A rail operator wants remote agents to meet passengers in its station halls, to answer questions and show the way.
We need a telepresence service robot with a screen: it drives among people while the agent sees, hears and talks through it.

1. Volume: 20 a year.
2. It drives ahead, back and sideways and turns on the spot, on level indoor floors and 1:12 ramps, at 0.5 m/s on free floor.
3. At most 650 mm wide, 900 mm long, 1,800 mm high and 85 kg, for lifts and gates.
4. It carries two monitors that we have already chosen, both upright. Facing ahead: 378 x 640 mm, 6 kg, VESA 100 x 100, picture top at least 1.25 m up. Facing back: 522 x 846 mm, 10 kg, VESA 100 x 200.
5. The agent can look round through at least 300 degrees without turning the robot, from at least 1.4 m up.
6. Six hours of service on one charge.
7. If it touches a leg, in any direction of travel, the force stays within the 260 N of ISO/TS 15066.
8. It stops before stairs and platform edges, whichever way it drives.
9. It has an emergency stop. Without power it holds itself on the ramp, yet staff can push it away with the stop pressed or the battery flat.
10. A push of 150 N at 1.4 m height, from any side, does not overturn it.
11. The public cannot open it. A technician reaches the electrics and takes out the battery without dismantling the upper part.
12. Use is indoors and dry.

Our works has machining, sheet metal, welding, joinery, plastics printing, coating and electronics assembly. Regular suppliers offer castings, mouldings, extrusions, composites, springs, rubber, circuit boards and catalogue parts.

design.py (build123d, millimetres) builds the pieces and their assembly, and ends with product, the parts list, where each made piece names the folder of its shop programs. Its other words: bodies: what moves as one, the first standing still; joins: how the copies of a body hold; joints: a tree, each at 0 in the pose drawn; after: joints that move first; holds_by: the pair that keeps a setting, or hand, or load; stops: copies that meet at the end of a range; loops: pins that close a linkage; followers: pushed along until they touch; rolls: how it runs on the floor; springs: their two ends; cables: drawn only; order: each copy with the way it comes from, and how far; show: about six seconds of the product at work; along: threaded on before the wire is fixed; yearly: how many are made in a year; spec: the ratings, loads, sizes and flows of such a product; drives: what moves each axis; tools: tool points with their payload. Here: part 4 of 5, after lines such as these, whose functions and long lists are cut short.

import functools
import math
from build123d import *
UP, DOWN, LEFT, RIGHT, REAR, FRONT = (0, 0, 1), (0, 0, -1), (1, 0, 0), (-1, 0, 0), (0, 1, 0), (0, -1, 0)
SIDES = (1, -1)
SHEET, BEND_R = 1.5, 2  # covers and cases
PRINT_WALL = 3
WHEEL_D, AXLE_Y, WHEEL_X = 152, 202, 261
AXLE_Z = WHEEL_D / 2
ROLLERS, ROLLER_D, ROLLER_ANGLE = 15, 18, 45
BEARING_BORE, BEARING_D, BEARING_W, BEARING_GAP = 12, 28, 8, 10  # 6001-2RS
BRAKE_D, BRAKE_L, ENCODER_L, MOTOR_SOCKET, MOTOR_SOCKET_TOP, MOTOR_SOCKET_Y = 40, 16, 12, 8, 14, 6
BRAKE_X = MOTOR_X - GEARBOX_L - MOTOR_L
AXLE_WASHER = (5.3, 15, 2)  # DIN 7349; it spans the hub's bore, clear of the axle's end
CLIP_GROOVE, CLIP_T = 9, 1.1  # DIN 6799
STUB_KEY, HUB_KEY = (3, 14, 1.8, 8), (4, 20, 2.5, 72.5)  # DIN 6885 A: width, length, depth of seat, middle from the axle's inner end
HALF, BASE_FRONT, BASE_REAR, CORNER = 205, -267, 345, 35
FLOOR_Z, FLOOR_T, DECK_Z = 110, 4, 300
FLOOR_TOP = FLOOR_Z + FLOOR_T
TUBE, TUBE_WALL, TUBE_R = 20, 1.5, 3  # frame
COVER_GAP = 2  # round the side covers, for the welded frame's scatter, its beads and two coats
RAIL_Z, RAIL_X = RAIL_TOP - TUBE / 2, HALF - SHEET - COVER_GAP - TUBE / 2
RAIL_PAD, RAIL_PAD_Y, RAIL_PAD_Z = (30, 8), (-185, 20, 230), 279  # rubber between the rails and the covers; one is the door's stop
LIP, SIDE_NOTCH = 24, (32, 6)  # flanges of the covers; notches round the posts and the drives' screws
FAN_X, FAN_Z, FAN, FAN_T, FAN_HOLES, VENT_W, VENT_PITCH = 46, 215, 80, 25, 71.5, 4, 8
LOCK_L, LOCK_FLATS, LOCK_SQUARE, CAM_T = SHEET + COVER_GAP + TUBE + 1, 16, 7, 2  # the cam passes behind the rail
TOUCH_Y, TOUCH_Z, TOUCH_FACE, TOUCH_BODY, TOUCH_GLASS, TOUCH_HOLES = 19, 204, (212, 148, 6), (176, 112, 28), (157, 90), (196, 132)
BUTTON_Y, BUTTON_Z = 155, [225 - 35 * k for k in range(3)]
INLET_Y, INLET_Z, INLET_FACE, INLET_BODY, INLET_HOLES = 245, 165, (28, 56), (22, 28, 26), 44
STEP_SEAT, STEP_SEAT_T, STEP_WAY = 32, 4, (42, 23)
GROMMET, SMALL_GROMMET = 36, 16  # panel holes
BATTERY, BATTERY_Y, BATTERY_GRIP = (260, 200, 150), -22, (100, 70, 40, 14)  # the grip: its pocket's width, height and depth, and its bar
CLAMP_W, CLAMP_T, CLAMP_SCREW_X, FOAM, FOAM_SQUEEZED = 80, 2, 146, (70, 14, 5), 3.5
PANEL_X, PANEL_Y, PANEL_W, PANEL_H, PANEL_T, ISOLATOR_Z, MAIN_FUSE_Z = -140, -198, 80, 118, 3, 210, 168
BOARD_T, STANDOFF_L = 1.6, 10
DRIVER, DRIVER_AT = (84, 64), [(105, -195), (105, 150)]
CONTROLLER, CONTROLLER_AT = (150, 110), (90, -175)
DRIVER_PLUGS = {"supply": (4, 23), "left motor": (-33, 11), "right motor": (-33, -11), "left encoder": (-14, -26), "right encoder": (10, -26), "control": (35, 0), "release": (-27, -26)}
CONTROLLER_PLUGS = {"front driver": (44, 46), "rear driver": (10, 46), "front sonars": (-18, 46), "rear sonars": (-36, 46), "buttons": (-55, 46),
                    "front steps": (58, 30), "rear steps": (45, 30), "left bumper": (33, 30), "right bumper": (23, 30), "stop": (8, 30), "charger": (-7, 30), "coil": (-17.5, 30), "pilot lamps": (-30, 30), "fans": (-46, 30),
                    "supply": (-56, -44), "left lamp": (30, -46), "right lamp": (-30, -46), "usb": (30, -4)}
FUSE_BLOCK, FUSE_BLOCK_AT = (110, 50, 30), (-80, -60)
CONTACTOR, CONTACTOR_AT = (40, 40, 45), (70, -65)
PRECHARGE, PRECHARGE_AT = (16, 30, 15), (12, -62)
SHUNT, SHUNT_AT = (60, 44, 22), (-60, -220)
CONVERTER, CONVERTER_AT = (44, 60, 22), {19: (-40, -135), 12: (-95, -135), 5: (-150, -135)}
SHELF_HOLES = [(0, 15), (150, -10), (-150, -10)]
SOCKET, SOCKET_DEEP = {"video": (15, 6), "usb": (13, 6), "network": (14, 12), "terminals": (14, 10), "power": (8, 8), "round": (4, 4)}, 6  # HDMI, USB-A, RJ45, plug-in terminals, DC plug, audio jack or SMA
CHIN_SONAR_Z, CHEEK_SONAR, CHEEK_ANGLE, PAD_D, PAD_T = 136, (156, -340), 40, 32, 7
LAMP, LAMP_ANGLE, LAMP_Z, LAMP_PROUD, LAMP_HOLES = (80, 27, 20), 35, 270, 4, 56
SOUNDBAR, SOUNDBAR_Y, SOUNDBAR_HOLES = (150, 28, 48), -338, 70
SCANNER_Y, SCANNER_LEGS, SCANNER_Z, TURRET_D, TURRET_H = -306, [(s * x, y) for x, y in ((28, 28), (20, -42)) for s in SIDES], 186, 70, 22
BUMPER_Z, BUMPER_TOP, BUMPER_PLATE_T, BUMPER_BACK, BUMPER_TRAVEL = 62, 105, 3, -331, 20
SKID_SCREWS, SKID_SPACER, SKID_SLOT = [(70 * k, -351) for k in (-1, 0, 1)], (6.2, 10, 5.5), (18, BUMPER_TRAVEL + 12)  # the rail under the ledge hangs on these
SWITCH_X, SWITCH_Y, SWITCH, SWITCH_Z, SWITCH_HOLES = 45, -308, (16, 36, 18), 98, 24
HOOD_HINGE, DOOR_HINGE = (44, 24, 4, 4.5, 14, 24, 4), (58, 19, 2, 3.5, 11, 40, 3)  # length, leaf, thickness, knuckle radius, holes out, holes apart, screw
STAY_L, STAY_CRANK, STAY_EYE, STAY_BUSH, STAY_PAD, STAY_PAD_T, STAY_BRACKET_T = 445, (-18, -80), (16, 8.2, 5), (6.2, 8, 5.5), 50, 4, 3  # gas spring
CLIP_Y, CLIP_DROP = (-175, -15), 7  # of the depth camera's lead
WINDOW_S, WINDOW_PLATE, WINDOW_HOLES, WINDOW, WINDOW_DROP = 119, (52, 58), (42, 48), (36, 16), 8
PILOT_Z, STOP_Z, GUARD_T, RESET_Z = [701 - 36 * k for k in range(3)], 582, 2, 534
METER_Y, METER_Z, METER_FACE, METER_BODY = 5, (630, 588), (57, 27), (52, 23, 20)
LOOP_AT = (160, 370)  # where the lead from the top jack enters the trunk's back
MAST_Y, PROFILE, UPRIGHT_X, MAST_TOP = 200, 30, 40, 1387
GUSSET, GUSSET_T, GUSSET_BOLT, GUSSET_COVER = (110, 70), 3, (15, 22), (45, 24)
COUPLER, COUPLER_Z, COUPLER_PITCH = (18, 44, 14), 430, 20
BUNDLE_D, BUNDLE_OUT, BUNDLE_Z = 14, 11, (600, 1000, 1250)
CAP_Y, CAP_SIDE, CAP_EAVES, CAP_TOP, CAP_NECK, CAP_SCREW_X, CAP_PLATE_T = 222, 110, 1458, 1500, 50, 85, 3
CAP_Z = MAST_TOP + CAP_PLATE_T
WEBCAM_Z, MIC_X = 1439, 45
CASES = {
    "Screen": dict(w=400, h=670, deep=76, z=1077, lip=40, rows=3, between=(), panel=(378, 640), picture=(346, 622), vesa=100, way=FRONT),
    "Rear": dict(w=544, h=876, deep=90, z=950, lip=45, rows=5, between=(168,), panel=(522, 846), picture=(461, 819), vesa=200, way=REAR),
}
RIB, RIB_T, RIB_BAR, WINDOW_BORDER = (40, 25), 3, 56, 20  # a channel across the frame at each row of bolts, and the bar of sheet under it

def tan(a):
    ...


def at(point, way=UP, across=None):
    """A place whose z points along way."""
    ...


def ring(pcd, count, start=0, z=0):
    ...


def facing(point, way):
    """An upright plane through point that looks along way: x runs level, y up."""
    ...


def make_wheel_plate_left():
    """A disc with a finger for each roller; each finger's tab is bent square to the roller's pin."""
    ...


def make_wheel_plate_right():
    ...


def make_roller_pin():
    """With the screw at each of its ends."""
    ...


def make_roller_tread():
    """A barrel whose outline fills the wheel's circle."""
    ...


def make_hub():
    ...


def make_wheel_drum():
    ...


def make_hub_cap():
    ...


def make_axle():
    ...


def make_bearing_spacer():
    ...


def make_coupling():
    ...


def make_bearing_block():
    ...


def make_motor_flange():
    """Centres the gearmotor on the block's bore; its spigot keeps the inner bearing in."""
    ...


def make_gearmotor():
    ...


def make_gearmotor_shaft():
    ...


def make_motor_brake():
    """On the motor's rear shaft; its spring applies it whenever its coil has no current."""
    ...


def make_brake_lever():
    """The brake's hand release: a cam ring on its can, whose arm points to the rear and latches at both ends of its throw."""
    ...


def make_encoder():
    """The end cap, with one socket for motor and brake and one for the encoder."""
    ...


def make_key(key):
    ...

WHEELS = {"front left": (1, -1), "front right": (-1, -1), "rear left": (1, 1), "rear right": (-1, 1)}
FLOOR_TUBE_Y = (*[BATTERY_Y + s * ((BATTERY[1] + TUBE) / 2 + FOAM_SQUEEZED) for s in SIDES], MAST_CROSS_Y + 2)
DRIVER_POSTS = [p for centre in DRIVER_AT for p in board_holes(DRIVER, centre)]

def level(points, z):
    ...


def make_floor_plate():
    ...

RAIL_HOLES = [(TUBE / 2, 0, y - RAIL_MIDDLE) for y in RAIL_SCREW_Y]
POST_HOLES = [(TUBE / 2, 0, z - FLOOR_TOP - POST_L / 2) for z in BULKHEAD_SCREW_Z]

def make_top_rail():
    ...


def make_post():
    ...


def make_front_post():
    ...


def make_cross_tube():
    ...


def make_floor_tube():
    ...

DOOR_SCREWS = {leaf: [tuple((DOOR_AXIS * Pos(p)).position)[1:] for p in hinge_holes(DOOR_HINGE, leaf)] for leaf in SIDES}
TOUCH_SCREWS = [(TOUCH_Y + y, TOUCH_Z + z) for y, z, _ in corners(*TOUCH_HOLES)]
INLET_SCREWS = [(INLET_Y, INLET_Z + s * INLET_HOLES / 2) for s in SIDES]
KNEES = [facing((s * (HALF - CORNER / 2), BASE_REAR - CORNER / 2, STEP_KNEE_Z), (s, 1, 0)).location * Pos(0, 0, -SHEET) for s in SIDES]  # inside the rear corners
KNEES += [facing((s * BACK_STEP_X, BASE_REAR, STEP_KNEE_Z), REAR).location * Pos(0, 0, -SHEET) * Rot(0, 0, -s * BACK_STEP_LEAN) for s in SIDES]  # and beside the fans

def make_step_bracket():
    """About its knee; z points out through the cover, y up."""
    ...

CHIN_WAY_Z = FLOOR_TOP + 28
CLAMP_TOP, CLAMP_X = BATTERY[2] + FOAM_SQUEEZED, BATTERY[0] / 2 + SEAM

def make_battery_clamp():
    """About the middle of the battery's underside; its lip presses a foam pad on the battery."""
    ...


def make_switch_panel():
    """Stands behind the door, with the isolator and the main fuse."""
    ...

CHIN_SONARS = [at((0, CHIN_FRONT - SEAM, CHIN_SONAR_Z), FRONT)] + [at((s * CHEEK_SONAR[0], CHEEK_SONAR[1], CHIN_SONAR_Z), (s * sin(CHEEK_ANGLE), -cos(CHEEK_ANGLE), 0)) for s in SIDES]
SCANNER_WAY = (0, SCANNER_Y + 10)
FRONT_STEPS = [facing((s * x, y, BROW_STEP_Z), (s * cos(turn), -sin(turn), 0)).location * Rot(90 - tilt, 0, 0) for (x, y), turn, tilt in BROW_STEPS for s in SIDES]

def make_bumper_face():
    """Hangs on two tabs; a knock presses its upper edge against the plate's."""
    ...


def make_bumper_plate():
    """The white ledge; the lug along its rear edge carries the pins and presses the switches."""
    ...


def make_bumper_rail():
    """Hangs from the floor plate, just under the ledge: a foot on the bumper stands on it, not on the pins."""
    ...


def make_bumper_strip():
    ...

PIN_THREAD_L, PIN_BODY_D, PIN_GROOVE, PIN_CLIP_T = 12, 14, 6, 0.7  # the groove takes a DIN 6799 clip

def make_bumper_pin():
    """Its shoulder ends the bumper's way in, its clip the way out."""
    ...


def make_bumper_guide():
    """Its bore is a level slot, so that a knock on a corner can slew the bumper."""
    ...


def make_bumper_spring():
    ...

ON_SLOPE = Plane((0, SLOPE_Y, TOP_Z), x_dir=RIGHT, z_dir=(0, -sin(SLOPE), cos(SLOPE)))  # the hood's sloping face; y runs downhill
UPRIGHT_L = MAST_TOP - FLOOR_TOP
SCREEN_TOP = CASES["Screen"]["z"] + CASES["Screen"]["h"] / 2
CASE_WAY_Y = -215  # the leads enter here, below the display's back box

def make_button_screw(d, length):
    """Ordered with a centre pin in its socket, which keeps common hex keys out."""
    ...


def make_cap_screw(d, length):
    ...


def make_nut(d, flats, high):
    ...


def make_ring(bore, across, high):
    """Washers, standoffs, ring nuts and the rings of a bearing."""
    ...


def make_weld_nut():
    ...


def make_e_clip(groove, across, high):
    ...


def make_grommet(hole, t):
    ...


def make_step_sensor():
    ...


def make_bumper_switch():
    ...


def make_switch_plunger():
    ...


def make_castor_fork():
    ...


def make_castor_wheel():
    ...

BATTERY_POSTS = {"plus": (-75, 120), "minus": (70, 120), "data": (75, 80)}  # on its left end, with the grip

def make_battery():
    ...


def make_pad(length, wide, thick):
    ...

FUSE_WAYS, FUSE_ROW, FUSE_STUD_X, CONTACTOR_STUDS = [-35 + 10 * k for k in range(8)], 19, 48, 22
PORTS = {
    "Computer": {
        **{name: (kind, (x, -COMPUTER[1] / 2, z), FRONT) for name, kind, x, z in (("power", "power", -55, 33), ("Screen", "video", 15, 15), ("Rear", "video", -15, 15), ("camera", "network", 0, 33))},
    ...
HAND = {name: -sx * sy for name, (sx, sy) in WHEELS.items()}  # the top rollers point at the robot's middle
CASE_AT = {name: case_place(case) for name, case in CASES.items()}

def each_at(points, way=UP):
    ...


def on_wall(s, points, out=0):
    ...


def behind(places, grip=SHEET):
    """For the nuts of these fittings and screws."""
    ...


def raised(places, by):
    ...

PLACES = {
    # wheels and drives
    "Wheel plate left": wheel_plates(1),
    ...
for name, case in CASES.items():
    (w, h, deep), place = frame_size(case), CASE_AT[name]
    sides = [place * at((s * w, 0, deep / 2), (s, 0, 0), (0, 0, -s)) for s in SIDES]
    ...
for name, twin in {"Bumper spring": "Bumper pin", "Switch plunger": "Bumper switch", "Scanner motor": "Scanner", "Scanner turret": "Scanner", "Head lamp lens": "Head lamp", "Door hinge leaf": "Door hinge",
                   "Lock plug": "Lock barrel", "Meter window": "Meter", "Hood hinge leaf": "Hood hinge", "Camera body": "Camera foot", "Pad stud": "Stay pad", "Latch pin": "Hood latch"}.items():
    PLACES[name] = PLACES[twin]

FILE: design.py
PLACES |= {
    "Bumper nut": behind(PLACES["Bumper pin"], BUMPER_PLATE_T),
    "Fan nut": behind(PLACES["Fan screw"], SHEET + FAN_T),
    "Board screw": raised(PLACES["Standoff"], STANDOFF_L + BOARD_T),
    "Battery pad": [clamp * at((CLAMP_X - LIP + 10, 0, CLAMP_TOP), DOWN, REAR) for clamp in PLACES["Battery clamp"]]
    + [at((0, y - s * TUBE / 2, FLOOR_TOP + TUBE / 2), (0, -s, 0), LEFT) for s, y in zip(SIDES, FLOOR_TUBE_Y)],
    "Cam screw": behind(PLACES["Lock cam"], CAM_T + 0.8),
    "Washer": raised(PLACES["Panel screw"], -0.8) + behind(PLACES["Lock cam"], CAM_T),
    "Weld nut": [tube_at * at(p, LEFT, REAR) for name, points in (("Top rail", RAIL_HOLES), ("Front post", POST_HOLES)) for tube_at in PLACES[name] for p in points],
    "Pad nut": raised(PLACES["Stay pad"], STAY_PAD_T),
    "Stay washer": raised(PLACES["Stay bush"], STAY_BUSH[2]),
    "Stay nut": raised(PLACES["Stay bush"], STAY_BUSH[2] + 1.6),
    "Grommet": each_at(level(SHELF_HOLES, DECK_Z - SHEET)) + [at((0, BASE_FRONT, CHIN_WAY_Z), REAR)] + [place * Pos(0, CASE_WAY_Y) for place in CASE_AT.values()],
    "Upright slot nut": [facing((s * UPRIGHT_X, MAST_Y + PROFILE, RAIL_Z), REAR).location for s in SIDES] + raised(PLACES["Gusset screw"], -GUSSET_T),
    "Rail slot nut": [place * Pos(0, 0, -SHEET - RIB_T) * Rot(0, 0, 90) for place in PLACES["Case bolt"]],
    "Sonar nut": behind(CHIN_SONARS, PAD_T) + behind(PLACES["Sonar"][1:]) + behind(FRONT_STEPS, STEP_SEAT_T) + behind(PLACES["Step sensor"][len(FRONT_STEPS):]),
    "Button nut": behind(PLACES["Push button"] + PLACES["Lock barrel"]),
    "Panel nut": behind(PLACES["Isolator"] + PLACES["Main fuse"], PANEL_T) + behind(PLACES["Pilot lamp"] + PLACES["Stop guard"] + PLACES["Data socket"] + PLACES["Key switch"]) + behind(PLACES["Webcam"], PRINT_WALL),
    "Jack nut": behind(PLACES["Lead boot"] + PLACES["Jack"]),
    "Antenna nut": behind(PLACES["Antenna"]),
}
# clinch nuts, by the sheet that they are pressed into
CLINCHED = {
    4: {"Base side left": behind(PLACES["Under screw"][:4], FLOOR_T + SHEET),
        "Base side right": behind(PLACES["Under screw"][4:8], FLOOR_T + SHEET),
        "Base back": behind(PLACES["Under screw"][8:], FLOOR_T + SHEET) + behind(PLACES["Deck screw"][-2:], 2 * SHEET),
        "Shelf": behind(PLACES["Unit screw"], 3 + SHEET),
        **{f"Trunk side {side}": behind(PLACES["Trunk back screw"][3 * k:3 * k + 3], 2 * SHEET) for k, side in enumerate(("left", "right"))},
        "Step bracket": behind(PLACES["Step screw"], 2 * SHEET),
        "Hinge beam": behind(PLACES["Hinge screw"][:4], HOOD_HINGE[2] + 3 * SHEET),
        "Hood top": behind(PLACES["Hinge screw"][4:], HOOD_HINGE[2] + SHEET)},
    3: {"Base side left": behind(on_wall(1, INLET_SCREWS)),
        "Base side right": behind(on_wall(-1, TOUCH_SCREWS + DOOR_SCREWS[1])),
        "Door": behind(on_wall(-1, DOOR_SCREWS[-1])),
        "Deck": behind(PLACES["Column screw"][4:6] + PLACES["Column screw"][10:], 2 * SHEET)},
}
PLACES |= {f"Clinch nut M{d}": [p for places in sheets.values() for p in places] for d, sheets in CLINCHED.items()}


def copies(name, piece):
    return [place * piece for place in PLACES[name]]


# ---------------------------------------------------------------- words for the product's description
ALU, STEEL, BAR = "aluminium 5052-H32", "mild steel S235", "aluminium 6061-T6"
WHITE, BLACK, OPAL, ANODISED = "white paint", "black plastic", "#d6d3dc plastic", "aluminium"
WHEEL_UNIT = "mecanum wheel 152 mm from a set of two left and two right, 15 rollers on ball bearings, 40 kg each"
GEARMOTOR = "planetary gearmotor 45 mm, 60:1, 24 V 40 W, with spring-applied brake 24 V 3 W, latching hand release and magnetic encoder"
CASTOR_UNIT = "fixed castor 75 x 24, 97 high, 60 kg"
LATCH_UNIT = "long-bodied index plunger M12x1.5 with rest position, pin 6, stroke 9"
SWITCH_UNIT = "plunger switch, NC, opens at 2 mm, 21 mm stroke, 24 V 3 A"
SCANNER_UNIT = "360 degree laser scanner with motor, USB 5 V 2 W"
LAMP_UNIT = "LED lamp with three lenses, 12 V 3 W"
TOUCH_UNIT = "touch panel 7 inch, 5 V 4 W"
DOOR_HINGE_UNIT = "stainless butt hinge 58 x 38 with stop"
HOOD_HINGE_UNIT = "torque hinge 44 x 48, 1.5 N m"
STAY_UNIT = "gas spring 8/19 with eyes, 445 long, stroke 180, 60 N"
LOCK_UNIT = "quarter-turn cam lock 19 mm"
PILOT_UNIT = "LED pilot lamp 22 mm, 12 V 0.3 W"
METER_UNIT = "snap-in battery meter 57 x 27, 24 V"
CAMERA_UNIT = "pan-tilt network camera with two geared stepper motors, 5 V 6 W"
SCREEN_UNIT = "open-frame monitor, 28 inch class, 12 V 30 W"
REAR_UNIT = "open-frame monitor, 37 inch class, 18 to 36 V 45 W"


def made(name, material, finish, **more):
    return {"folder": name.lower().replace(" ", "_"), "material": material, "finish": finish, **more}


def unit(what, finish, grams, threads=None, **more):
    return {"bought": what, "finish": finish, "grams": grams, **({"threads": threads} if threads else {}), **more}


def barrel(d, pitch, length):
    return [{"male": True, "d": d, "pitch": pitch, "from": [0, 0, 0], "to": [0, 0, -length]}]


def female(d, pitch, mouths, way, depth):
    return [{"male": False, "d": d, "pitch": pitch, "from": list(p), "to": list(Vector(p) + Vector(way) * depth)} for p in mouths]


def every(*names):
    return [f"{name}-{k + 1}" for name in names for k in range(len(PLACES[name]))]


def some(name, *numbers):
    return [f"{name}-{k}" for k in numbers]


def share(k, parts, *names):
    """The k-th of several equal shares of these pieces' copies."""
    return [copy for name in names for copy in every(name)[k * len(PLACES[name]) // parts:(k + 1) * len(PLACES[name]) // parts]]


def place_of(copy):
    name, number = copy.rsplit("-", 1)
    return PLACES[name][int(number) - 1]


def spot(copy, point=(0, 0, 0)):
    return [round(v, 3) + 0 for v in (place_of(copy) * Pos(point)).position]


def heading(copy, way=UP):
    """A direction of the piece, as this copy stands."""
    return [round(v, 5) + 0 for v in (place_of(copy) * Pos(way)).position - place_of(copy).position]


def clinched(sheet, k=0):
    """The nuts in the k-th copy of a sheet."""
    nuts, parts = [], len(PLACES[sheet])
    for d, sheets in CLINCHED.items():
        owners = [name for name, places in sheets.items() for _ in places]
        nuts += [copy for copy, owner in zip(every(f"Clinch nut M{d}"), owners) if owner == sheet]
    return nuts[k * len(nuts) // parts:(k + 1) * len(nuts) // parts]


def plates_of(wheel):
    return share([w for w in WHEELS if HAND[w] == HAND[wheel]].index(wheel), 2, "Wheel plate left" if HAND[wheel] > 0 else "Wheel plate right")


def put(names, way=None, travel=30):
    return [{"put": [names] if isinstance(names, str) else names, **({"from": list(way), "travel": travel} if way else {})}]


def fit(names, travel=15, way=UP):
    """Screws, nuts and fittings, each along its own axis."""
    ways = {}
    for copy in [names] if isinstance(names, str) else names:
        ways.setdefault(tuple(heading(copy, way)), []).append(copy)
    return [step for axis, batch in ways.items() for step in put(batch, axis, travel)]


def aside(name, steps, way, travel):
    return [{"group": name, "steps": steps}] + put(f"@{name}", way, travel)


def along(name, steps, *moves):
    """A copy, or a group with its steps, that needs several moves."""
    return ([{"group": name, "steps": steps}] if steps else []) + [{"put": [f"@{name}" if steps else name], "path": moves}]


def sheet_with_nuts(name, k=0):
    return put(f"{name}-{k + 1}") + fit(clinched(name, k), 5)


def drive_steps(k, wheel):
    of = lambda name: share(k, 4, name)
    out = (WHEELS[wheel][0], 0, 0)
    inward = (-out[0], 0, 0)
    outer, inner = zip(of("Bearing inner ring"), of("Bearing outer ring"))
    axle = (put(of("Axle")) + put(list(outer), inward, 50) + put(of("Bearing spacer"), inward, 40) + put(list(inner), inward, 30) + put(of("Axle clip"), DOWN, 20) + put(of("Coupling key") + of("Hub key"), UP, 10))
    motor = put(of("Gearmotor") + of("Gearmotor shaft") + of("Motor brake") + of("Brake lever") + of("Encoder")) + put(of("Motor flange"), out, 25) + fit(of("Motor screw"))
    module = put(of("Bearing block")) + aside(f"{wheel} axle", axle, inward, 100) + put(of("Coupling"), inward, 30) + aside(f"{wheel} motor", motor, inward, 35) + fit(of("Flange screw"), 20)
    return aside(f"{wheel} drive", module, DOWN, 30) + fit(of("Block screw"))


def wheel_steps(k, wheel):
    of = lambda name: share(k, 4, name)
    out, bought = (WHEELS[wheel][0], 0, 0), plates_of(wheel) + share(k, 4, "Wheel drum", "Roller pin", "Roller tread")
    steps = put(of("Hub")) + put(bought, out, 70) + put(of("Hub cap"), out, 10) + fit(of("Hub screw"), 65)
    return aside(f"{wheel} wheel", steps, out, 40) + put(of("Axle washer"), out, 40) + fit(of("Axle screw"), 50)


def side_steps(s, steps):
    return along(f"{'left' if s > 0 else 'right'} side", steps, (s * 30, 0, 0), (0, 0, 42), (s * 100, 0, 0)) + fit([screw for screw in every("Under screw")[:8] if s * spot(screw)[0] > 0], 10)


def clamp_steps(k, way):
    return aside(f"battery clamp {k + 1}", put(f"Battery clamp-{k + 1}") + fit(f"Battery pad-{k + 1}", 10), way, 200) + fit(share(k, 2, "Clamp screw"), 10)


def step_sensor_steps(k):
    steps = sheet_with_nuts("Step bracket", k) + fit(f"Step sensor-{k + 5}", 25) + fit(f"Sonar nut-{k + 11}", 22)
    return aside(f"step bracket {k + 1}", steps, heading(f"Step bracket-{k + 1}", DOWN), 30) + fit(share(k, 4, "Step screw"), 10)


def gusset_steps(side, travel):
    steps = []
    for k in (2 * side, 2 * side + 1):
        gusset = f"Gusset-{k + 1}"
        steps += aside(f"gusset {k + 1}", put(gusset) + fit(share(k, 4, "Gusset dowel"), 20), heading(gusset), travel)
    return steps + fit(share(side, 2, "Gusset screw"), 12)


def case_steps(k, name):
    """Its display is plugged in before the bezel goes on. Its rails are set down on the left gussets' dowels and screwed to those gussets."""
    of, way = lambda piece: share(k, 2, piece), CASES[name]["way"]
    back, screws, nuts = [-v for v in way], every(f"{name} skin screw"), of("Rail slot nut")
    steps = put(f"{name} frame-1") + put(f"{name} stile-1", way, 50) + put(every(f"{name} rib"), way, 50) + fit(f"Grommet-{5 + k}", 10, DOWN) + fit(every(f"{name} pad"), 50)
    for n, rail in enumerate(of("Mast rail")):
        steps += aside(f"{name} rail {n + 1}", put(rail) + put(nuts[2 * n], heading(nuts[2 * n], FRONT), 40) + put(nuts[2 * n + 1], heading(nuts[2 * n + 1], REAR), 40), back, 10) + fit(of("Case bolt")[2 * n:2 * n + 2])
    steps += put([f"{name} display-1", f"{name} glass-1"], way, 30) + fit(of("Display screw"), 35) + put(f"{name} bezel-1", way, 25)
    for skins, travel, side in ((f"{name} side", 10, UP), (f"{name} end", 10, UP), (f"{name} back", 10, DOWN), (f"{name} trim", 10, UP)):
        steps += fit(every(skins), travel, side)
    steps += fit(screws, 12) + (fit("Buffer-2", 10) if name == "Rear" else put("Microphone-1", UP, 10))
    return along(f"{name} case", steps, (-2, 0, 4), (0, 100 * way[1], 0)) + fit([s for s in share(0, 2, "Rail screw") if (spot(s)[1] - MAST_Y) * way[1] > 0], 25)


HOOD = (every("Hood wall", "Hood top", "Hood keeper", "Hood hinge leaf", "Visor", "Window plate", "Depth camera", "Window screw", "Stay pad", "Pad stud", "Pad nut") + every("Hinge screw")[4:] + clinched("Hood top")
        + share(0, 2, "Stay bush", "Cable clip"))
ORDER = (
    put("Floor plate-1") + put(every("Floor tube"), UP) + put(every("Post", "Front post"), UP) + put(every("Top rail"), UP) + put(every("Cross tube"), UP) + fit(every("Weld nut"), 5)
    + put(every("Standoff")[:8], DOWN, 15) + fit(every("Floor grommet", "Rail pad"), 10) + [step for k in range(2) for step in put(share(k, 2, "Castor fork", "Castor wheel"), DOWN)] + fit(every("Castor screw"), 10)
    + [step for k in range(2) for step in aside(f"upright {k + 1}", put(f"Upright-{k + 1}") + fit(share(k, 2, "Lead coupler", "Bundle clip"), 10), UP, 200)] + fit(some("Mast screw", 1, 2, 3, 4), 25)
    + put(some("Upright slot nut", 1, 2), UP, UPRIGHT_L) + fit(every("Brace screw"), 35)
    + [step for k, wheel in enumerate(WHEELS) for step in drive_steps(k, wheel)]
    + put(every("Driver board"), UP, 20) + fit(every("Board screw")[:8], 10)
    + aside("bulkhead", put("Bulkhead-1") + fit("Grommet-4", 10), FRONT, 30) + fit(every("Bulkhead screw"), 10)
    + aside("brow", put("Brow-1") + fit(share(0, 2, "Head lamp", "Head lamp lens"), 25) + fit(share(1, 2, "Head lamp", "Head lamp lens"), 25) + fit(every("Lamp screw"), 10)
            + fit(some("Step sensor", 1, 2, 3, 4), 60) + fit(some("Sonar nut", 7, 8, 9, 10), 20) + put("Soundbar-1", UP, 60) + fit(every("Soundbar screw")), FRONT, 110) + fit(every("Brow screw"), 60)
    + aside("chin", put("Chin-1") + fit(["Sonar-1", *every("Corner sonar")], 25) + fit(some("Sonar nut", 1, 2, 3), 18)
            + put(every("Scanner", "Scanner motor", "Scanner turret"), UP, 20) + fit(every("Scanner screw"), 10), FRONT, 130) + fit(some("Chin screw", 1, 2))
    + put(every("Bumper guide"), DOWN) + fit(every("Guide screw"), 35) + put(share(0, 2, "Bumper switch", "Switch plunger"), DOWN) + put(share(1, 2, "Bumper switch", "Switch plunger"), DOWN) + fit(every("Switch screw"), 10)
    + aside("bumper", put("Bumper plate-1") + fit(every("Bumper pin")) + fit(every("Bumper nut"), 12) + put("Bumper face-1", DOWN) + fit(every("Bumper screw"), 10) + put(every("Bumper strip"), FRONT, 20)
            + put(every("Bumper spring"), REAR, 80), FRONT, 150) + put(every("Bumper clip"), DOWN, 20) + fit(some("Chin screw", 3, 4), 60)
    + along("bumper rail", put("Bumper rail-1") + fit(every("Bumper spacer"), 10), (0, -8, 0), (0, 0, -60)) + fit(every("Bumper bolt"), 20)
    + [step for k, wheel in enumerate(WHEELS) for step in wheel_steps(k, wheel)]
    + aside("switch panel", put("Switch panel-1") + fit(every("Isolator", "Main fuse"), 50) + fit(some("Panel nut", 1, 2), 45), UP, 190) + fit(some("Washer", 1, 2), 5) + fit(every("Panel screw"), 10)
    + side_steps(-1, sheet_with_nuts("Base side right") + fit(["Sonar-3", *every("Push button")[:3]], 30) + fit(["Sonar nut-5", *every("Button nut")[:3]], 28)
                 + fit(every("Touch panel", "Touch glass"), 35) + fit(every("Touch screw"), 12))
    + aside("door", sheet_with_nuts("Door") + fit(every("Lock barrel", "Lock plug"), 30) + fit("Button nut-5", 24), RIGHT, 40) + fit(every("Door hinge", "Door hinge leaf"), 10) + fit(every("Door screw"), 10)
    + [step for copy in ("Lock cam-1", "Washer-3", "Cam screw-1") for step in along(copy, None, (20, 0, 0), (0, 0, 80))]
    + aside("back", sheet_with_nuts("Base back") + fit("Sonar-4", 25) + fit("Sonar nut-6", 22) + fit(every("Fan"), 10) + fit(every("Fan screw"), 40) + fit(every("Fan nut"), 10)
            + [step for k in range(len(KNEES)) for step in step_sensor_steps(k)], REAR, 70) + fit(every("Under screw")[8:], 10)
    + clamp_steps(1, UP) + fit(some("Battery pad", 3, 4), 10)
    + aside("deck", sheet_with_nuts("Deck"), UP, UPRIGHT_L) + fit(every("Deck screw"), 10)
    + aside("shelf", sheet_with_nuts("Shelf") + put(every("Standoff")[8:], DOWN, 15) + fit(some("Grommet", 1, 2, 3), 10) + put(every("Fuse block", "Contactor", "Precharge resistor", "Shunt regulator", "Controller board", *[f"Converter {v} V" for v in CONVERTER_AT]), UP)
            + fit(every("Unit screw") + every("Board screw")[8:], 10) + put(every("Hood latch", "Latch pin"), DOWN, 35) + fit("Latch nut-1", 35), UP, 50) + fit(every("Shelf screw"), 10)
    + aside("trunk left", sheet_with_nuts("Trunk side left") + fit("Beam stud-1", 12, DOWN), UP, 20)
    + aside("trunk right", sheet_with_nuts("Trunk side right") + fit([*every("Speaker stud"), "Beam stud-2"], 12, DOWN), UP, 20) + fit(every("Trunk screw"), 12)
    + [step for k, colour in enumerate(("Red", "Amber", "Green")) for step in fit([f"Pilot lamp-{k + 1}", f"{colour} lens-1"], 40)]
    + fit(every("Stop guard"), 10) + fit(["Push button-4", *every("Stop button", "Key switch", "Data socket", "Jack", "Lead boot", "Antenna")], 45)
    + fit(some("Panel nut", 3, 4, 5, 6, 7, 8, 9, 10) + ["Button nut-4"] + every("Jack nut", "Antenna nut"), 120)
    + fit(share(0, 2, "Meter", "Meter window"), 25) + fit(share(1, 2, "Meter", "Meter window"), 25) + fit(every("Speaker", "Amplifier"), 10) + fit(every("Speaker nut", "Amplifier screw"), 10)
    + aside("trunk back", put("Trunk back-1") + fit(every("Trunk grommet", "Computer", "Router", "Safety relay") + ["Cable clip-2"], 10) + fit(every("Trunk back screw")[6:-2], 10), UP, 450) + fit(every("Trunk back screw")[:6], 10)
    + put("USB hub-1", FRONT, 140) + fit(every("Trunk back screw")[-2:], 10)
    + along("hinge beam", sheet_with_nuts("Hinge beam"), (0, 0, -12), (0, -60, 0)) + [step for nut in every("Beam nut") for step in along(nut, None, (0, 0, -35), (0, -70, 0), (0, 0, 80))]
    + put(some("Upright slot nut", 3, 4, 7, 8), UP, UPRIGHT_L) + put(some("Upright slot nut", 5, 6, 9, 10), UP, 150)
    # the right gussets go on after the cases, so no rail has to enter a gap of its own length; the cases' leads are plugged into the couplers before the column is covered
    + gusset_steps(0, 20) + [step for k, name in enumerate(CASES) for step in case_steps(k, name)] + gusset_steps(1, 250) + fit(share(1, 2, "Rail screw"), 25)
    + put("Column cover left-1", LEFT, 250) + put("Column cover right-1", RIGHT, 250) + fit(every("Column screw"), 10) + fit("Buffer-1", 10)
    + aside("cap plate", put("Cap plate-1") + fit("Cap grommet-1", 10), UP, 40) + fit(some("Mast screw", 5, 6, 7, 8), 25)
    + aside("cap", put("Cap-1") + fit("Webcam-1", 35) + fit("Panel nut-11", 30) + put(every("Camera foot", "Camera body", "Camera ball"), UP, 10) + fit(every("Camera screw"), 12), UP, 40)
    + [step for s, screw in zip(SIDES, every("Cap screw")) for step in along(screw, None, (0, 0, -15), (s * 220, 0, 0))]
    + put("Battery-1", LEFT, 440) + clamp_steps(0, LEFT)
    + side_steps(1, sheet_with_nuts("Base side left") + fit(["Sonar-2", "Charge inlet-1"], 30) + fit("Sonar nut-4", 22) + fit(every("Inlet screw"), 10))
    + aside("stay bracket", put("Stay bracket-1") + fit("Bracket stud-1", 25, DOWN), UP, 20) + fit(every("Bracket screw"), 12) + fit("Stay bush-2", 25)
    + along("hood", put("Hood wall-1") + aside("stay pad", put("Stay pad-1") + fit("Pad stud-1", 30, DOWN), RIGHT, 20) + put("Hood keeper-1", LEFT) + put("Hood top-1", UP) + fit(clinched("Hood top"), 5)
            + fit(["Pad nut-1", "Cable clip-1"], 25) + fit("Stay bush-1", 25) + fit("Visor-1", 10) + fit("Window plate-1", 10) + fit("Depth camera-1", 10, DOWN) + fit(every("Window screw")), (0, 0, 25), (0, -300, 0))
    + fit(share(0, 2, "Hood hinge", "Hood hinge leaf"), 10) + fit(share(1, 2, "Hood hinge", "Hood hinge leaf"), 10) + fit(every("Hinge screw"), 12)
    + [{"put": batch, "path": [(-25, 0, 0), (0, -30, 0), (0, 0, STAY_L)], "aside": {copy: (0, -2 * HALF, 0) for copy in HOOD}}
       for batch in (every("Gas spring tube", "Gas spring rod"), every("Stay washer"), every("Stay nut"))]
)

ROLLER_NAMES = [f"{wheel} roller {n + 1}" for wheel in WHEELS for n in range(ROLLERS)]
TURNING = ("Roller pin", "Hub", "Wheel drum", "Hub cap", "Hub screw", "Axle washer", "Axle screw", "Axle", "Hub key", "Coupling key", "Bearing inner ring", "Bearing spacer", "Axle clip", "Coupling", "Gearmotor shaft")
BODIES = {
    "frame": ["Floor plate-1"],
    **{f"{wheel} wheel": plates_of(wheel) + share(k, 4, *TURNING) for k, wheel in enumerate(WHEELS)},
    **{name: [tread] for name, tread in zip(ROLLER_NAMES, every("Roller tread"))},
    **{f"{wheel} brake lever": [lever] for wheel, lever in zip(WHEELS, every("Brake lever"))},
    **{f"{side} castor": [wheel] for side, wheel in zip(("left", "right"), every("Castor wheel"))},
    "bumper": every("Bumper plate", "Bumper face", "Bumper strip", "Bumper screw", "Bumper pin", "Bumper nut", "Bumper clip"),
    "left plunger": ["Switch plunger-1"],
    "right plunger": ["Switch plunger-2"],
    "door": every("Door", "Door hinge leaf", "Lock barrel") + ["Button nut-5"] + some("Door screw", 3, 4) + clinched("Door"),
    "lock": every("Lock plug", "Lock cam", "Cam screw") + ["Washer-3"],
    "hood": HOOD + ["Stay washer-1", "Stay nut-1"],
    "latch pin": ["Latch pin-1"],
    "stay rod": ["Gas spring rod-1"],
    "stay tube": ["Gas spring tube-1"],
    "scanner turret": ["Scanner turret-1"],
    "camera body": ["Camera body-1"],
    "camera ball": ["Camera ball-1"],
}

# The screws of wheels, drives, bumper and lock cam go in with medium thread-locker, which is not listed
JOINS = (
    [[tube_copy, "Floor plate-1", "weld"] for tube_copy in every("Floor tube", "Post", "Front post")]  # MIG, with the plate clamped to a flat table: the four wheel seats have to lie in one plane
    + [[post, f"Top rail-{k + 1}", "weld"] for k in range(2) for post in share(k, 2, "Post", "Front post")]
    + [[cross, rail, "weld"] for cross in every("Cross tube") for rail in every("Top rail")]
    + [[nut, tube_copy, "weld"] for nut, tube_copy in zip(every("Weld nut"), [t for t in every("Top rail") for _ in RAIL_HOLES] + [t for t in every("Front post") for _ in POST_HOLES])]  # two tacks each
    + [["Hood top-1", "Hood wall-1", "weld"], ["Stay pad-1", "Hood wall-1", "weld"], ["Hood keeper-1", "Hood wall-1", "weld"]]  # TIG, dressed flush outside
    + [[channel, f"{name} frame-1", "weld"] for name in CASES for channel in every(f"{name} rib", f"{name} stile")]  # TIG stitches along both edges
    + [[f"{name} stile-1", channel, "weld"] for name in CASES for channel in every(f"{name} rib")]
    + [[bearing, f"Axle-{k + 1}", "press"] for k in range(4) for bearing in share(k, 4, "Bearing inner ring")]
    + [[nut, copy, "press"] for sheet in {**CLINCHED[4], **CLINCHED[3]} for k, copy in enumerate(every(sheet)) for nut in clinched(sheet, k)]
    + [[dowel, gusset, "press"] for k, gusset in enumerate(every("Gusset")) for dowel in share(k, 4, "Gusset dowel")]
    + [["Beam stud-1", "Trunk side left-1", "press"], ["Beam stud-2", "Trunk side right-1", "press"]]
    + [[post, "Floor plate-1" if k < len(DRIVER_POSTS) else "Shelf-1", "press"] for k, post in enumerate(every("Standoff"))]
    + [[stud, "Trunk side right-1", "press"] for stud in every("Speaker stud")] + [["Pad stud-1", "Stay pad-1", "press"], ["Bracket stud-1", "Stay bracket-1", "press"]]
    + [[meter, "Trunk side right-1", "snap"] for meter in every("Meter")]
    + [[strip_copy, "Bumper face-1", "glue"] for strip_copy in every("Bumper strip")]
    + [["Touch glass-1", "Touch panel-1", "glue"]] + [[f"{name} glass-1", f"{name} display-1", "glue"] for name in CASES]  # bonded by these units' makers
    + [[f"{name} trim-1", f"{name} bezel-1", "glue"] for name in CASES]  # this and those below: double-sided tape
    + [[foam, seat, "glue"] for foam, seat in zip(every("Battery pad"), every("Battery clamp", "Floor tube"))] + [["Cable clip-1", "Hood top-1", "glue"], ["Cable clip-2", "Trunk back-1", "glue"]]
    + [[stuck, f"{seat}-{k + 1}", "glue"] for seat, names in (("Top rail", ["Rail pad"]), ("Upright", ["Lead coupler", "Bundle clip"])) for k in range(2) for stuck in share(k, 2, *names)]
    + [[foam, channel, "glue"] for name in CASES for k, channel in enumerate(every(f"{name} rib")) for foam in share(k, 2, f"{name} pad")]
    + [["Visor-1", "Hood top-1", "glue"], ["Microphone-1", "Screen end-1", "glue"], ["Buffer-1", "Rear back-2", "glue"], ["Buffer-2", "Rear end-2", "glue"]]
)


def rounded(d, points, body="frame"):
    """Straights between the corners, and bends of four diameters where there is room."""
    points = [Vector(p) for p in points]
    legs = [b - a for a, b in zip(points, points[1:])]
    ways = [leg.normalized() for leg in legs]
    wish = [0, *(4 * d * tan(a.get_angle(b) / 2) for a, b in zip(ways, ways[1:])), 0]
    room = [min(1, (leg.length - 1) / (a + b or 1)) for leg, a, b in zip(legs, wish, wish[1:])]
    marks = [(points[0], ways[0])]
    for k in range(1, len(legs)):
        reach = wish[k] * min(room[k - 1:k + 1])
        marks += [(points[k] - ways[k - 1] * reach, ways[k - 1]), (points[k] + ways[k] * reach, ways[k])]
    return [[body, [round(v, 2) for v in p], [round(v, 4) for v in way]] for p, way in marks + [(points[-1], ways[-1])]]


def lead(d, *points, colour="black"):
    return {"d": d, "finish": f"{colour} rubber", "through": rounded(d, points)}


def high(p, z):
    return p[0], p[1], z


def rise(p, z):
    """Straight up or down from a terminal."""
    return p, high(p, z)


def drop(p, z):
    return high(p, z), p


def lane(hole, k):
    """One of twelve places side by side in a large grommet."""
    x, y, _ = (ring(21, 9) + ring(7, 3))[k]
    return hole[0] + x, hole[1] + y


def through_shelf(hole, k, above, below):
    return high(lane(hole, k), above), high(lane(hole, k), below)


def plug(name):
    return CONTROLLER_AT[0] + CONTROLLER_PLUGS[name][0], CONTROLLER_AT[1] + CONTROLLER_PLUGS[name][1], DECK_Z - SHEET + STANDOFF_L + BOARD_T


def driver(k, name, aside_by=0):
    return DRIVER_AT[k][0] + DRIVER_PLUGS[name][0] + aside_by, DRIVER_AT[k][1] + DRIVER_PLUGS[name][1], FLOOR_Z + STANDOFF_L + BOARD_T


def fused(way, row=-1):
    return spot("Fuse block-1", (FUSE_WAYS[way], row * FUSE_ROW, FUSE_BLOCK[2] + 2))


def contactor(a, b, x=0, y=0):
    return spot("Contactor-1", (a * CONTACTOR_STUDS / 2 + x, b * CONTACTOR_STUDS / 2 + y, CONTACTOR[2] + 2))


def converter(volts, x=0, end=-1):
    return spot(f"Converter {volts} V-1", (x, end * 24, CONVERTER[2]))


def socket(copy, name, out):
    """From a socket's floor straight out."""
    _, mouth, way = PORTS.get(copy.rsplit("-", 1)[0], PORTS["display"])[name]
    return [spot(copy, Vector(mouth) + Vector(way) * by) for by in (-SOCKET_DEEP, out)]


def under(copy, name, z):
    """From a socket in a box's underside down to z."""
    return rise(socket(copy, name, 0)[0], z)


def from_hub(name, z):
    """Out of the USB hub's face and down to z, each lead ahead of those below it."""
    floor, bend = socket("USB hub-1", name, 6 + 5 * list(PORTS["USB hub"]).index(name))
    return floor, bend, high(bend, z)


def tail(copy, deep, out, x=0, y=0):
    """From a fitting's terminals straight back."""
    return spot(copy, (x, y, -deep)), spot(copy, (x, y, -deep - out))


def link(d, one, two, deep, out, x=0):
    return lead(d, *tail(one, deep, out, x), *tail(two, deep, out, -x)[::-1])


MIDDLE_WAY, LEFT_WAY, RIGHT_WAY = SHELF_HOLES
UNDER_SHELF, SONAR_TAIL, STEP_TAIL, BUTTON_TAIL, PILOT_TAIL = 272, 22, 20, 28, 32
PLUS, MINUS, DATA = [(BATTERY[0] / 2 + 8, BATTERY_Y + y, FLOOR_TOP + z) for y, z in BATTERY_POSTS.values()]
FEED, RETURN = [spot("Fuse block-1", (s * FUSE_STUD_X, 0, FUSE_BLOCK[2] + 2)) for s in (-1, 1)]


def past_battery(k, above, way, z):
    """Through the shelf's left grommet, and down ahead of (-1) or behind (1) the battery's way out."""
    x, y, below = lane(LEFT_WAY, k)[0], BATTERY_Y + way * (BATTERY[1] / 2 + 12 + 5 * (k % 3)), UNDER_SHELF - 2 + 4 * (k % 3)
    return (*through_shelf(LEFT_WAY, k, above, below), (x, y, below), (x, y, z))


def to_nose(name, k, x, z, h):
    """From a plug of the controller down the left side and into the chin."""
    return (*rise(plug(name), h), *past_battery(k, h, -1, 200 + 2 * z), (x, -235, 185 + 2 * z), (x, -235, CHIN_WAY_Z + z))


# The leads up the mast: diameter, lane in the shelf's middle grommet, side of the channel, and place there. The first three places have a coupler
MAST_LEADS = {"Screen video": (5, 1, 1, 0), "Screen power": (4, 9, 1, 1), "microphone": (2.5, 7, 1, 2), "camera power": (3.5, 2, 1, 3),
              "Rear video": (5, 4, -1, 0), "Rear power": (4, 5, -1, 1), "webcam": (3.5, 6, -1, 2), "camera network": (5, 3, -1, 3)}


def up_mast(name, start, leave, *end, colour="black"):
    """From start in the trunk, under the deck, and up the channel between the uprights through its clips as far as the height leave."""
    d, k, s, place = MAST_LEADS[name]
    x, y, _ = ring(7.4, 4, -45)[place]
    in_clips = (s * (UPRIGHT_X - PROFILE / 2 - BUNDLE_OUT + x), MAST_Y + y)
    z, coupler = 282 - 6 * (place % 3), f"Lead coupler-{3 * (s < 0) + place % 3 + 1}"
    foot, top = (socket(coupler, "foot", 0)[0], socket(coupler, "top", 0)[0]) if place < 3 else [(s * 6, MAST_Y, COUPLER_Z)] * 2
    over = start[-1][2] if math.dist(start[-1][:2], MIDDLE_WAY) > GROMMET else DECK_Z + 25  # a lead from just above the grommet runs in aslant
    below = (*start, *through_shelf(MIDDLE_WAY, k, over, z), (foot[0], 110, z), high(foot, z))
    above = (high(top, COUPLER_Z + 60), high(in_clips, BUNDLE_Z[0] - 40), high(in_clips, leave), *end)
    return [lead(d, *points, colour=colour) for points in ([(*below, foot), (top, *above)] if place < 3 else [(*below, *above)])]


def to_display(name, kind, start):
    floor, z = socket(f"{name} display-1", kind, 0)[0], CASES[name]["z"] + CASE_WAY_Y
    turn = (floor[0], MAST_Y + 15 * CASES[name]["way"][1])
    return up_mast(f"{name} {kind}", start, z - 95, high(turn, z - 45), high(turn, z), *drop(floor, z))


def to_cap(name, start, x, y, z, *end, colour="black"):
    return up_mast(name, start, BUNDLE_Z[-1] + 40, (x, MAST_Y + y, MAST_TOP - 40), (x, MAST_Y + y, z), *end, colour=colour)


def wheel_leads(sx, sy):
    side, board, x = "left" if sx > 0 else "right", sy > 0, sx * (BRAKE_X - BRAKE_L - ENCODER_L - MOTOR_SOCKET / 2)
    for name, d, y, z in ((f"{side} motor", 5, sy * AXLE_Y + MOTOR_SOCKET_Y, 160 + 3 * sx), (f"{side} encoder", 3.5, sy * AXLE_Y - MOTOR_SOCKET_Y, 148 + 3 * sx)):
        round_mast = [(x, MAST_Y - PROFILE - 22, z)] * board
        yield lead(d, *rise((x, y, AXLE_Z + MOTOR_SOCKET_TOP), z), *round_mast, *drop(driver(board, name), z))


EYE = [ON_SLOPE.from_local_coords((0, s, -10)) for s in (WINDOW_S - WINDOW_PLATE[1] / 2, 15)]
IN_CLIP = [spot(clip, (0, 0, CLIP_DROP)) for clip in every("Cable clip")]
USB = Vector(plug("usb")) + Vector(0, 0, 2.3)

# Supply rails; leads to small loads have two or more cores. Leads that run side by side are tied every 100 mm; the ties are not listed
#   Battery, 25.6 V 40 Ah: main fuse 30 A, isolator, fuse block. Its protection board reports charge and temperature to the computer.
#   Way 1, 15 A: contactor, then both driver boards at 24 V, 6.3 A peak each with their brakes, on 1.25 mm2 wires. 100 ohm across the contactor keep their capacitors charged.
#   Way 2, 7.5 A: 19 V 5 A converter for the computer, which starts with the isolator.
#   Way 3, 7.5 A: 12 V 8 A converter for controller board, front screen, router and amplifier.
#   Way 4, 3 A: 5 V 5 A converter for the pan-tilt camera, which has its own stepper drivers, the touch panel and the USB hub.
#   Way 5, 3 A: rear display, 24 V.  Way 6, 1 A: both meters.  Way 7, 15 A: charge inlet.  Way 8, 2 A: brake release, 0.5 A.
#   Controller board, 12 V 1.4 A behind its own 2 A fuse, with the safety relay: its regulator gives 5 V 1 A to encoders, sonars and step sensors.
# Each wheel motor has one DRV8874 on its axle's driver board, limited to 3 A, and each brake a MOSFET there; its encoder goes through that board's control lead to the controller.
# With plus on its plug's pin 1 a gearmotor turns anticlockwise, seen from the wheel: IN1 drives a left wheel ahead, IN2 a right one. The controller crosses the right pairs behind its gates.
# Each stop button has two contacts, which go to the safety relay in series with the other button's. One of its outputs feeds the contactor's coil, the other the line that wakes the bridges and frees the brakes.
# It closes again only on the reset button under the left stop, and only if the contactor's mirror contact shows that it had opened. The computer stays on.
# Without power the springs apply all four brakes, 2.4 N m a wheel: they stop the robot within 0.09 m, and hold 1.8 times the pull of a 1:12 ramp.
# The charger's plug opens the inlet's pilot contact, which lies in series with the coil.
# While the key switch is held turned, its two poles put way 8 across all four brake coils, through diodes on the driver boards; the front board's pair runs on from the rear board. It needs neither contactor, safety relay nor controller,
# and wakes no bridge, so the robot can be pushed with the stop pressed. With no supply at all, the lever on each brake frees it.
# Pushed, the motors charge the drivers' rail. The shunt regulator behind the contactor lives on that rail and holds it at 33 V, with or without the battery.
# An open bumper switch or a broken lead forces both inputs of all four bridges high, which shorts the motors, whatever the processor does. Only a pulse train from running firmware
# lifts that hold, to back off; the inputs that drive ahead then stay low. The bumper stops the robot from 0.25 m/s, so 0.5 m/s is only for driving ahead while scanner and sonars
# report a metre of free floor; nearer to anything, without their data, sideways and backward, the controller keeps to 0.25 m/s.
# Fans run on the controller's 12 V; lamps and the coil hang on its MOSFETs; sonars and step sensors on a serial bus each, the three side buttons on its inputs.
# The computer's four USB ports take the depth camera, the two panel sockets and the hub, with its seven loads; the camera and router are on its network ports.
CABLES = [
    # battery
    lead(6, (PLUS[0], PLUS[1] - 9, PLUS[2]), (PLUS[0], -155, PLUS[2]), (PANEL_X + 40, -155, PLUS[2]), (PANEL_X + 40, -155, MAIN_FUSE_Z), (PANEL_X + 40, PANEL_Y + 5.5, MAIN_FUSE_Z), colour="red"),
    lead(6, *tail("Main fuse-1", 44, 28), *tail("Isolator-1", 38, 34)[::-1], colour="red"),
    lead(6, *rise(spot("Isolator-1", (0, 5.5, -34)), 245), (-106, -150, UNDER_SHELF), (-155, -120, UNDER_SHELF), *through_shelf(RIGHT_WAY, 5, 365, UNDER_SHELF)[::-1], *drop(FEED, 365), colour="red"),
    lead(6, (MINUS[0], MINUS[1] - 9, MINUS[2]), *through_shelf(LEFT_WAY, 11, 390, MINUS[2])[::-1], *drop(RETURN, 390)),
    lead(6, *rise(fused(6), 396), *past_battery(10, 396, 1, INLET_Z + 5), *tail("Charge inlet-1", INLET_BODY[2], 30, y=5)[::-1]),
    lead(3, *from_hub("battery", 392), *through_shelf(MIDDLE_WAY, 0, 392, 286), (DATA[0], 85, 286), (DATA[0], 85, DATA[2]), (DATA[0], DATA[1] + 9, DATA[2])),
    # drives
    lead(4.5, *rise(fused(0), 376), *drop(contactor(-1, -1), 376), colour="red"),
    *[lead(2.8, *rise(contactor(1, -1, 4 * k - 2), 366 + 4 * k), *past_battery((6, 3)[k], 366 + 4 * k, 2 * k - 1, 165), *drop(driver(k, "supply", -2), 165), colour="red") for k in range(2)],
    *[lead(2.8, *rise(fused(4 + k, 1), 356 + 4 * k), *past_battery((5, 4)[k], 356 + 4 * k, 2 * k - 1, 158), *drop(driver(k, "supply", 2), 158)) for k in range(2)],
    *[lead(5, *rise(plug(name), 345 + 6 * k), *past_battery((8, 1)[k], 345 + 6 * k, 2 * k - 1, 150), *drop(driver(k, "control"), 150), colour="grey") for k, name in enumerate(("front driver", "rear driver"))],
    *[cable for sx, sy in WHEELS.values() for cable in wheel_leads(sx, sy)],
    *[lead(2, *rise(spot("Precharge resistor-1", (0, s * 9, PRECHARGE[2])), 359), *drop(contactor(s, -1, y=4), 359), colour="red") for s in SIDES],
    lead(2.8, *rise(spot("Shunt regulator-1", (22, -10, SHUNT[2])), 380), *drop(contactor(1, -1, y=-4), 380), colour="red"),
    lead(2.8, *rise(spot("Shunt regulator-1", (22, 10, SHUNT[2])), 352), (-25, -130, 352), *drop(fused(7, 1), 352)),

    # stop circuit
    lead(3, *rise(plug("coil"), 364), *drop(contactor(-1, 1), 364)),
    lead(5, *rise(plug("stop"), 400), *under("Safety relay-1", "controller", 430)[::-1]),
    lead(3, *rise(contactor(1, 1), 380), *under("Safety relay-1", "contactor", 400)[::-1]),
    lead(4, *tail("Stop button-1", 42, 25, 2.5), *under("Safety relay-1", "stop", STOP_Z)[::-1]),
    lead(4, *tail("Stop button-1", 42, 25, -2.5), (115, -30, 570), (-125, -30, 545), *tail("Stop button-2", 42, 25)[::-1]),
    lead(3, *tail("Push button-4", BUTTON_TAIL, 25), *under("Safety relay-1", "reset", RESET_Z)[::-1]),
    lead(3.5, *rise(fused(7), 368), (-30, -98, 400), (120, -55, 650), *tail("Key switch-1", 42, 25, -2.5)[::-1]),
    lead(3.5, *tail("Key switch-1", 42, 25, 2.5), (-130, -52, 560), (-140, -50, 420), *through_shelf(RIGHT_WAY, 7, 405, 200), (-145, 105, 200), *drop(driver(1, "release", -4), 200)),
    lead(3, *rise(driver(1, "release"), 250), (-166, 110, 250), (-166, -115, 250), (-120, -140, 250), *drop(driver(0, "release"), 225)),
    lead(3, *rise(plug("charger"), 360), *through_shelf(MIDDLE_WAY, 8, 360, 282), *rise((135, 215, 282), INLET_Z - 7), *tail("Charge inlet-1", INLET_BODY[2], 44, y=-7)[::-1]),
    *[lead(3, *rise(plug(name), 378 + 4 * k), *past_battery((0, 9)[k], 378 + 4 * k, -1, 176 - 4 * k), *drop((s * 2, -AXLE_Y - 11, SWITCH_Z), 176 - 4 * k), (s * 2, -240, SWITCH_Z),
           (s * SWITCH_X, -258, SWITCH_Z), (s * SWITCH_X, SWITCH_Y + SWITCH[1], SWITCH_Z)) for k, (name, s) in enumerate(zip(("left bumper", "right bumper"), SIDES))],
    # converters and their loads
    *[lead(4, *rise(fused(1 + k), 352 + 5 * k), *drop(converter(volts, end=1), 352 + 5 * k)) for k, volts in enumerate(CONVERTER_AT)],
    lead(4, *rise(converter(19), 385), *under("Computer-1", "power", 385)[::-1]),
    lead(4, *rise(converter(12, 15), 345), *drop(plug("supply"), 345)),
    lead(3.5, *rise(converter(12, -5), 400), *under("Router-1", "power", 430)[::-1]),
    lead(3.5, *rise(converter(5), 358), *under("USB hub-1", "power", 358)[::-1]),
    lead(3.5, *rise(converter(12, -15), 395), *drop(spot("Amplifier-1", (0, -25, 8)), 395)),
    lead(3.5, *rise(converter(5, -8), 345), (-172, -70, 345), *through_shelf(RIGHT_WAY, 6, 330, 235), (TOUCH_BODY[2] - HALF, lane(RIGHT_WAY, 6)[1], 235)),
    lead(2.5, *rise(fused(5), 410), (-150, -20, 440), *tail("Meter-2", METER_BODY[2], 35, 12)[::-1]),
    link(2.5, "Meter-2", "Meter-1", METER_BODY[2], 15, -12),
    # sensors
    lead(3, *to_nose("front sonars", 7, 8, 0, 340), (8, -290, CHIN_WAY_Z), *tail("Corner sonar-1", SONAR_TAIL, 22, 2)[::-1]),
    link(3, "Corner sonar-1", "Sonar-1", SONAR_TAIL, 14, -2),
    link(3, "Sonar-1", "Corner sonar-2", SONAR_TAIL, 14, -2),
    lead(3, *rise(plug("front steps"), 340), *drop(tail("Step sensor-1", STEP_TAIL, 18, y=2)[1], 340), spot("Step sensor-1", (0, 2, -STEP_TAIL))),
    *[lead(3, *tail(f"Step sensor-{k}", STEP_TAIL, 14, y=-2), (s * 72, -276, 290), *tail(f"Step sensor-{k + 2}", STEP_TAIL, 16, y=2)[::-1]) for k, s in zip((1, 2), SIDES)],
    lead(3, *tail("Step sensor-3", STEP_TAIL, 14, y=-2), *tail("Step sensor-4", STEP_TAIL, 14, y=-2)[::-1]),
    lead(4, *from_hub("scanner", 386), *past_battery(2, 386, -1, 190), (-3, -235, 180), (-3, -235, CHIN_WAY_Z), *drop((-3, SCANNER_WAY[1], SCANNER_Z), CHIN_WAY_Z)),
    lead(3, *rise(plug("rear sonars"), 388), *through_shelf(RIGHT_WAY, 1, 388, 146), (-142, 100, 146), *tail("Sonar-3", SONAR_TAIL, 22, 2)[::-1]),
    lead(3, *tail("Sonar-3", SONAR_TAIL, 30, -2), *tail("Sonar-4", SONAR_TAIL, 44, 2)[::-1]),
    lead(3, *tail("Sonar-4", SONAR_TAIL, 44, -2), *tail("Sonar-2", SONAR_TAIL, 30)[::-1]),
    lead(3, *rise(plug("rear steps"), 392), *through_shelf(RIGHT_WAY, 2, 392, 255), *tail("Step sensor-6", STEP_TAIL, 36, 2)[::-1]),
    *[link(3, f"Step sensor-{one}", f"Step sensor-{two}", STEP_TAIL, 28, -2) for one, two in ((6, 8), (8, 7), (7, 5))],
    {"d": 4, "finish": "black rubber", "through": rounded(4, [*EYE, (0, -195, IN_CLIP[0][2]), (0, -130, IN_CLIP[0][2]), (0, -130, 660)], "hood")
     + rounded(4, [(0, -40, 660), (0, -40, IN_CLIP[1][2]), *drop(socket("Computer-1", "depth camera", 0)[0], IN_CLIP[1][2])])},
    # lamps, buttons and fans
    *[lead(2.5, *rise(plug(name), 335), *drop(spot(lamp, (0, 0, -LAMP[2] - 20)), 335), spot(lamp, (0, 0, -LAMP[2]))) for name, lamp in zip(("left lamp", "right lamp"), every("Head lamp"))],
    lead(3.5, *rise(plug("pilot lamps"), 410), (130, -20, 440), *tail("Pilot lamp-3", PILOT_TAIL, 43, 2.5)[::-1]),
    *[link(3, f"Pilot lamp-{k + 1}", f"Pilot lamp-{k}", PILOT_TAIL, 15, -2.5) for k in (2, 1)],
    lead(4, *rise(plug("buttons"), 383), *through_shelf(RIGHT_WAY, 3, 383, BUTTON_Z[0]), *tail("Push button-1", BUTTON_TAIL, 25, 2.5)[::-1]),
    *[link(3, f"Push button-{k}", f"Push button-{k + 1}", BUTTON_TAIL, 15, -2.5) for k in (1, 2)],
    lead(3, *rise(plug("fans"), 396), *through_shelf(RIGHT_WAY, 0, 396, 240), (-140, 130, 240), (-80, 250, 240), (-FAN_X, 300, 275), *drop((-FAN_X, 330, FAN_Z + FAN / 2), 275)),
    lead(3, (FAN / 2 - FAN_X, 330, 240), (FAN_X - FAN / 2, 330, 240)),
    # data and sound
    lead(4, USB, *rise(tuple(USB + Vector(28, 0, 0)), 372), *from_hub("controller", 372)[::-1]),
    lead(4, *socket("USB hub-1", "computer", 30), *socket("Computer-1", "hub", 30)[::-1]),
    lead(4, *from_hub("touch panel", 375), *through_shelf(RIGHT_WAY, 4, 375, 215), (TOUCH_BODY[2] - HALF, lane(RIGHT_WAY, 4)[1], 215)),
    lead(5, socket("Router-1", "computer", 0)[0], socket("Computer-1", "router", 0)[0], colour="blue"),
    *[lead(2.8, *tail(f"Antenna-{k + 1}", 10, 25), *socket("Router-1", f"antenna {k + 1}", 25)[::-1]) for k in range(2)],
    lead(3.5, *from_hub("amplifier", 365), *tail("Amplifier-1", -16, -25, 8, -12)[::-1]),
    lead(2.5, *tail("Amplifier-1", -16, -15, 0, -18), (-172, -48, 410), *tail("Speaker-1", -26, -20)[::-1]),
    lead(2.5, *tail("Amplifier-1", -16, -15, -10, 10), (-122, -110, 343), (-122, -235, 343), *drop((0, -295, 280), 343), (0, SOUNDBAR_Y + SOUNDBAR[1] / 2, 280)),
    *[lead(4, *tail(copy, 22, 15 + 8 * k), (135 - 8 * k, -40, 430 + 20 * k), *socket("Computer-1", f"socket {k + 1}", 30)[::-1]) for k, copy in enumerate(every("Data socket"))],
    *[lead(2.5, *tail(jack, 18, 15), (120 - 8 * k, 38, 350 - 20 * k), *socket("Computer-1", f"jack {k + 1}", 45 - 8 * k)[::-1]) for k, jack in enumerate(every("Jack"))],
    lead(2.5, *tail("Lead boot-1", -22, -22), (HALF + 44, 85, LOOP_AT[1]), (LOOP_AT[0], 85, LOOP_AT[1]), (LOOP_AT[0], 30, LOOP_AT[1]), *socket("Computer-1", "loop", 55)[::-1]),
    # up the mast
    *to_display("Screen", "power", rise(converter(12, 5), 380)),
    *to_display("Rear", "power", rise(fused(4), 364)),
    *[cable for name in CASES for cable in to_display(name, "video", under("Computer-1", name, 366))],
    *to_cap("webcam", from_hub("webcam", 378), -9, 7, CAP_Z + 12, *tail("Webcam-1", 30, 33)[::-1]),
    *to_cap("microphone", from_hub("microphone", 384), 2, -9, SCREEN_TOP + 7, (MIC_X, 150, SCREEN_TOP + 7), spot("Microphone-1", (0, 12, 7))),
    *to_cap("camera network", under("Computer-1", "camera", 375), -8, -3, 1440, *drop((-4, CAP_Y, CAP_TOP), 1475), colour="blue"),
    *to_cap("camera power", rise(converter(5, 8), 370), 7, 5, 1440, *drop((4, CAP_Y, CAP_TOP), 1475)),
]

if __name__ == "__main__":
    assembly = Compound(children=[
        *copies("Wheel plate left", make_wheel_plate_left()),  # Wheel plate left
        *copies("Wheel plate right", make_wheel_plate_right()),  # Wheel plate right
        *copies("Roller pin", make_roller_pin()),  # Roller pin
        *copies("Roller tread", make_roller_tread()),  # Roller tread
        *copies("Hub", make_hub()),  # Hub
        *copies("Wheel drum", make_wheel_drum()),  # Wheel drum
        *copies("Hub cap", make_hub_cap()),  # Hub cap
        *copies("Hub screw", make_cap_screw(4, 55)),  # Hub screw
        *copies("Axle washer", make_ring(*AXLE_WASHER)),  # Axle washer
        *copies("Axle screw", make_cap_screw(5, 12)),  # Axle screw
        *copies("Axle", make_axle()),  # Axle
        *copies("Hub key", make_key(HUB_KEY)),  # Hub key
        *copies("Coupling key", make_key(STUB_KEY)),  # Coupling key
        *copies("Bearing inner ring", make_ring(BEARING_BORE, 17.1, BEARING_W)),  # Bearing inner ring
        *copies("Bearing outer ring", make_ring(17.2, BEARING_D, BEARING_W)),  # Bearing outer ring
        *copies("Bearing spacer", make_bearing_spacer()),  # Bearing spacer
        *copies("Axle clip", make_e_clip(CLIP_GROOVE, 18.5, CLIP_T)),  # Axle clip
        *copies("Coupling", make_coupling()),  # Coupling
        *copies("Bearing block", make_bearing_block()),  # Bearing block
        *copies("Motor flange", make_motor_flange()),  # Motor flange
        *copies("Gearmotor", make_gearmotor()),  # Gearmotor
        *copies("Gearmotor shaft", make_gearmotor_shaft()),  # Gearmotor shaft
        *copies("Motor brake", make_motor_brake()),  # Motor brake
        *copies("Brake lever", make_brake_lever()),  # Brake lever
        *copies("Encoder", make_encoder()),  # Encoder
        *copies("Motor screw", make_cap_screw(4, 10)),  # Motor screw
        *copies("Flange screw", make_cap_screw(4, 16)),  # Flange screw
        *copies("Block screw", make_cap_screw(5, 12)),  # Block screw
        *copies("Floor plate", make_floor_plate()),  # Floor plate
        *copies("Top rail", make_top_rail()),  # Top rail
        *copies("Front post", make_front_post()),  # Front post
        *copies("Post", make_post()),  # Post
        *copies("Cross tube", make_cross_tube()),  # Cross tube
        *copies("Floor tube", make_floor_tube()),  # Floor tube
        *copies("Weld nut", make_weld_nut()),  # Weld nut
        *copies("Floor grommet", make_grommet(GROMMET, FLOOR_T)),  # Floor grommet
        *copies("Grommet", make_grommet(GROMMET, SHEET)),  # Grommet
        *copies("Rail pad", make_pad(*RAIL_PAD, COVER_GAP)),  # Rail pad
        *copies("Castor fork", make_castor_fork()),  # Castor fork
        *copies("Castor wheel", make_castor_wheel()),  # Castor wheel
        *copies("Castor screw", make_button_screw(5, 6)),  # Castor screw
        *copies("Step sensor", make_step_sensor()),  # Step sensor
        *copies("Step bracket", make_step_bracket()),  # Step bracket
        *copies("Step screw", make_button_screw(4, 6)),  # Step screw
        *copies("Bumper face", make_bumper_face()),  # Bumper face
        *copies("Bumper plate", make_bumper_plate()),  # Bumper plate
        *copies("Bumper strip", make_bumper_strip()),  # Bumper strip
        *copies("Bumper screw", make_button_screw(3, 5)),  # Bumper screw
        *copies("Bumper pin", make_bumper_pin()),  # Bumper pin
        *copies("Bumper nut", make_nut(6, 10, 7)),  # Bumper nut
        *copies("Bumper spring", make_bumper_spring()),  # Bumper spring
        *copies("Bumper guide", make_bumper_guide()),  # Bumper guide
        *copies("Guide screw", make_cap_screw(4, 35)),  # Guide screw
        *copies("Bumper clip", make_e_clip(PIN_GROOVE, 12, PIN_CLIP_T)),  # Bumper clip
        *copies("Bumper rail", make_bumper_rail()),  # Bumper rail
        *copies("Bumper spacer", make_ring(*SKID_SPACER)),  # Bumper spacer
        *copies("Bumper bolt", make_cap_screw(6, 16)),  # Bumper bolt
        *copies("Bumper switch", make_bumper_switch()),  # Bumper switch
        *copies("Switch plunger", make_switch_plunger()),  # Switch plunger
        *copies("Switch screw", make_button_screw(3, 6)),  # Switch screw
        *copies("Battery", make_battery()),  # Battery
        *copies("Battery clamp", make_battery_clamp()),  # Battery clamp
        *copies("Battery pad", make_pad(*FOAM)),  # Battery pad
        *copies("Clamp screw", make_button_screw(4, 6)),  # Clamp screw
        *copies("Switch panel", make_switch_panel()),  # Switch panel
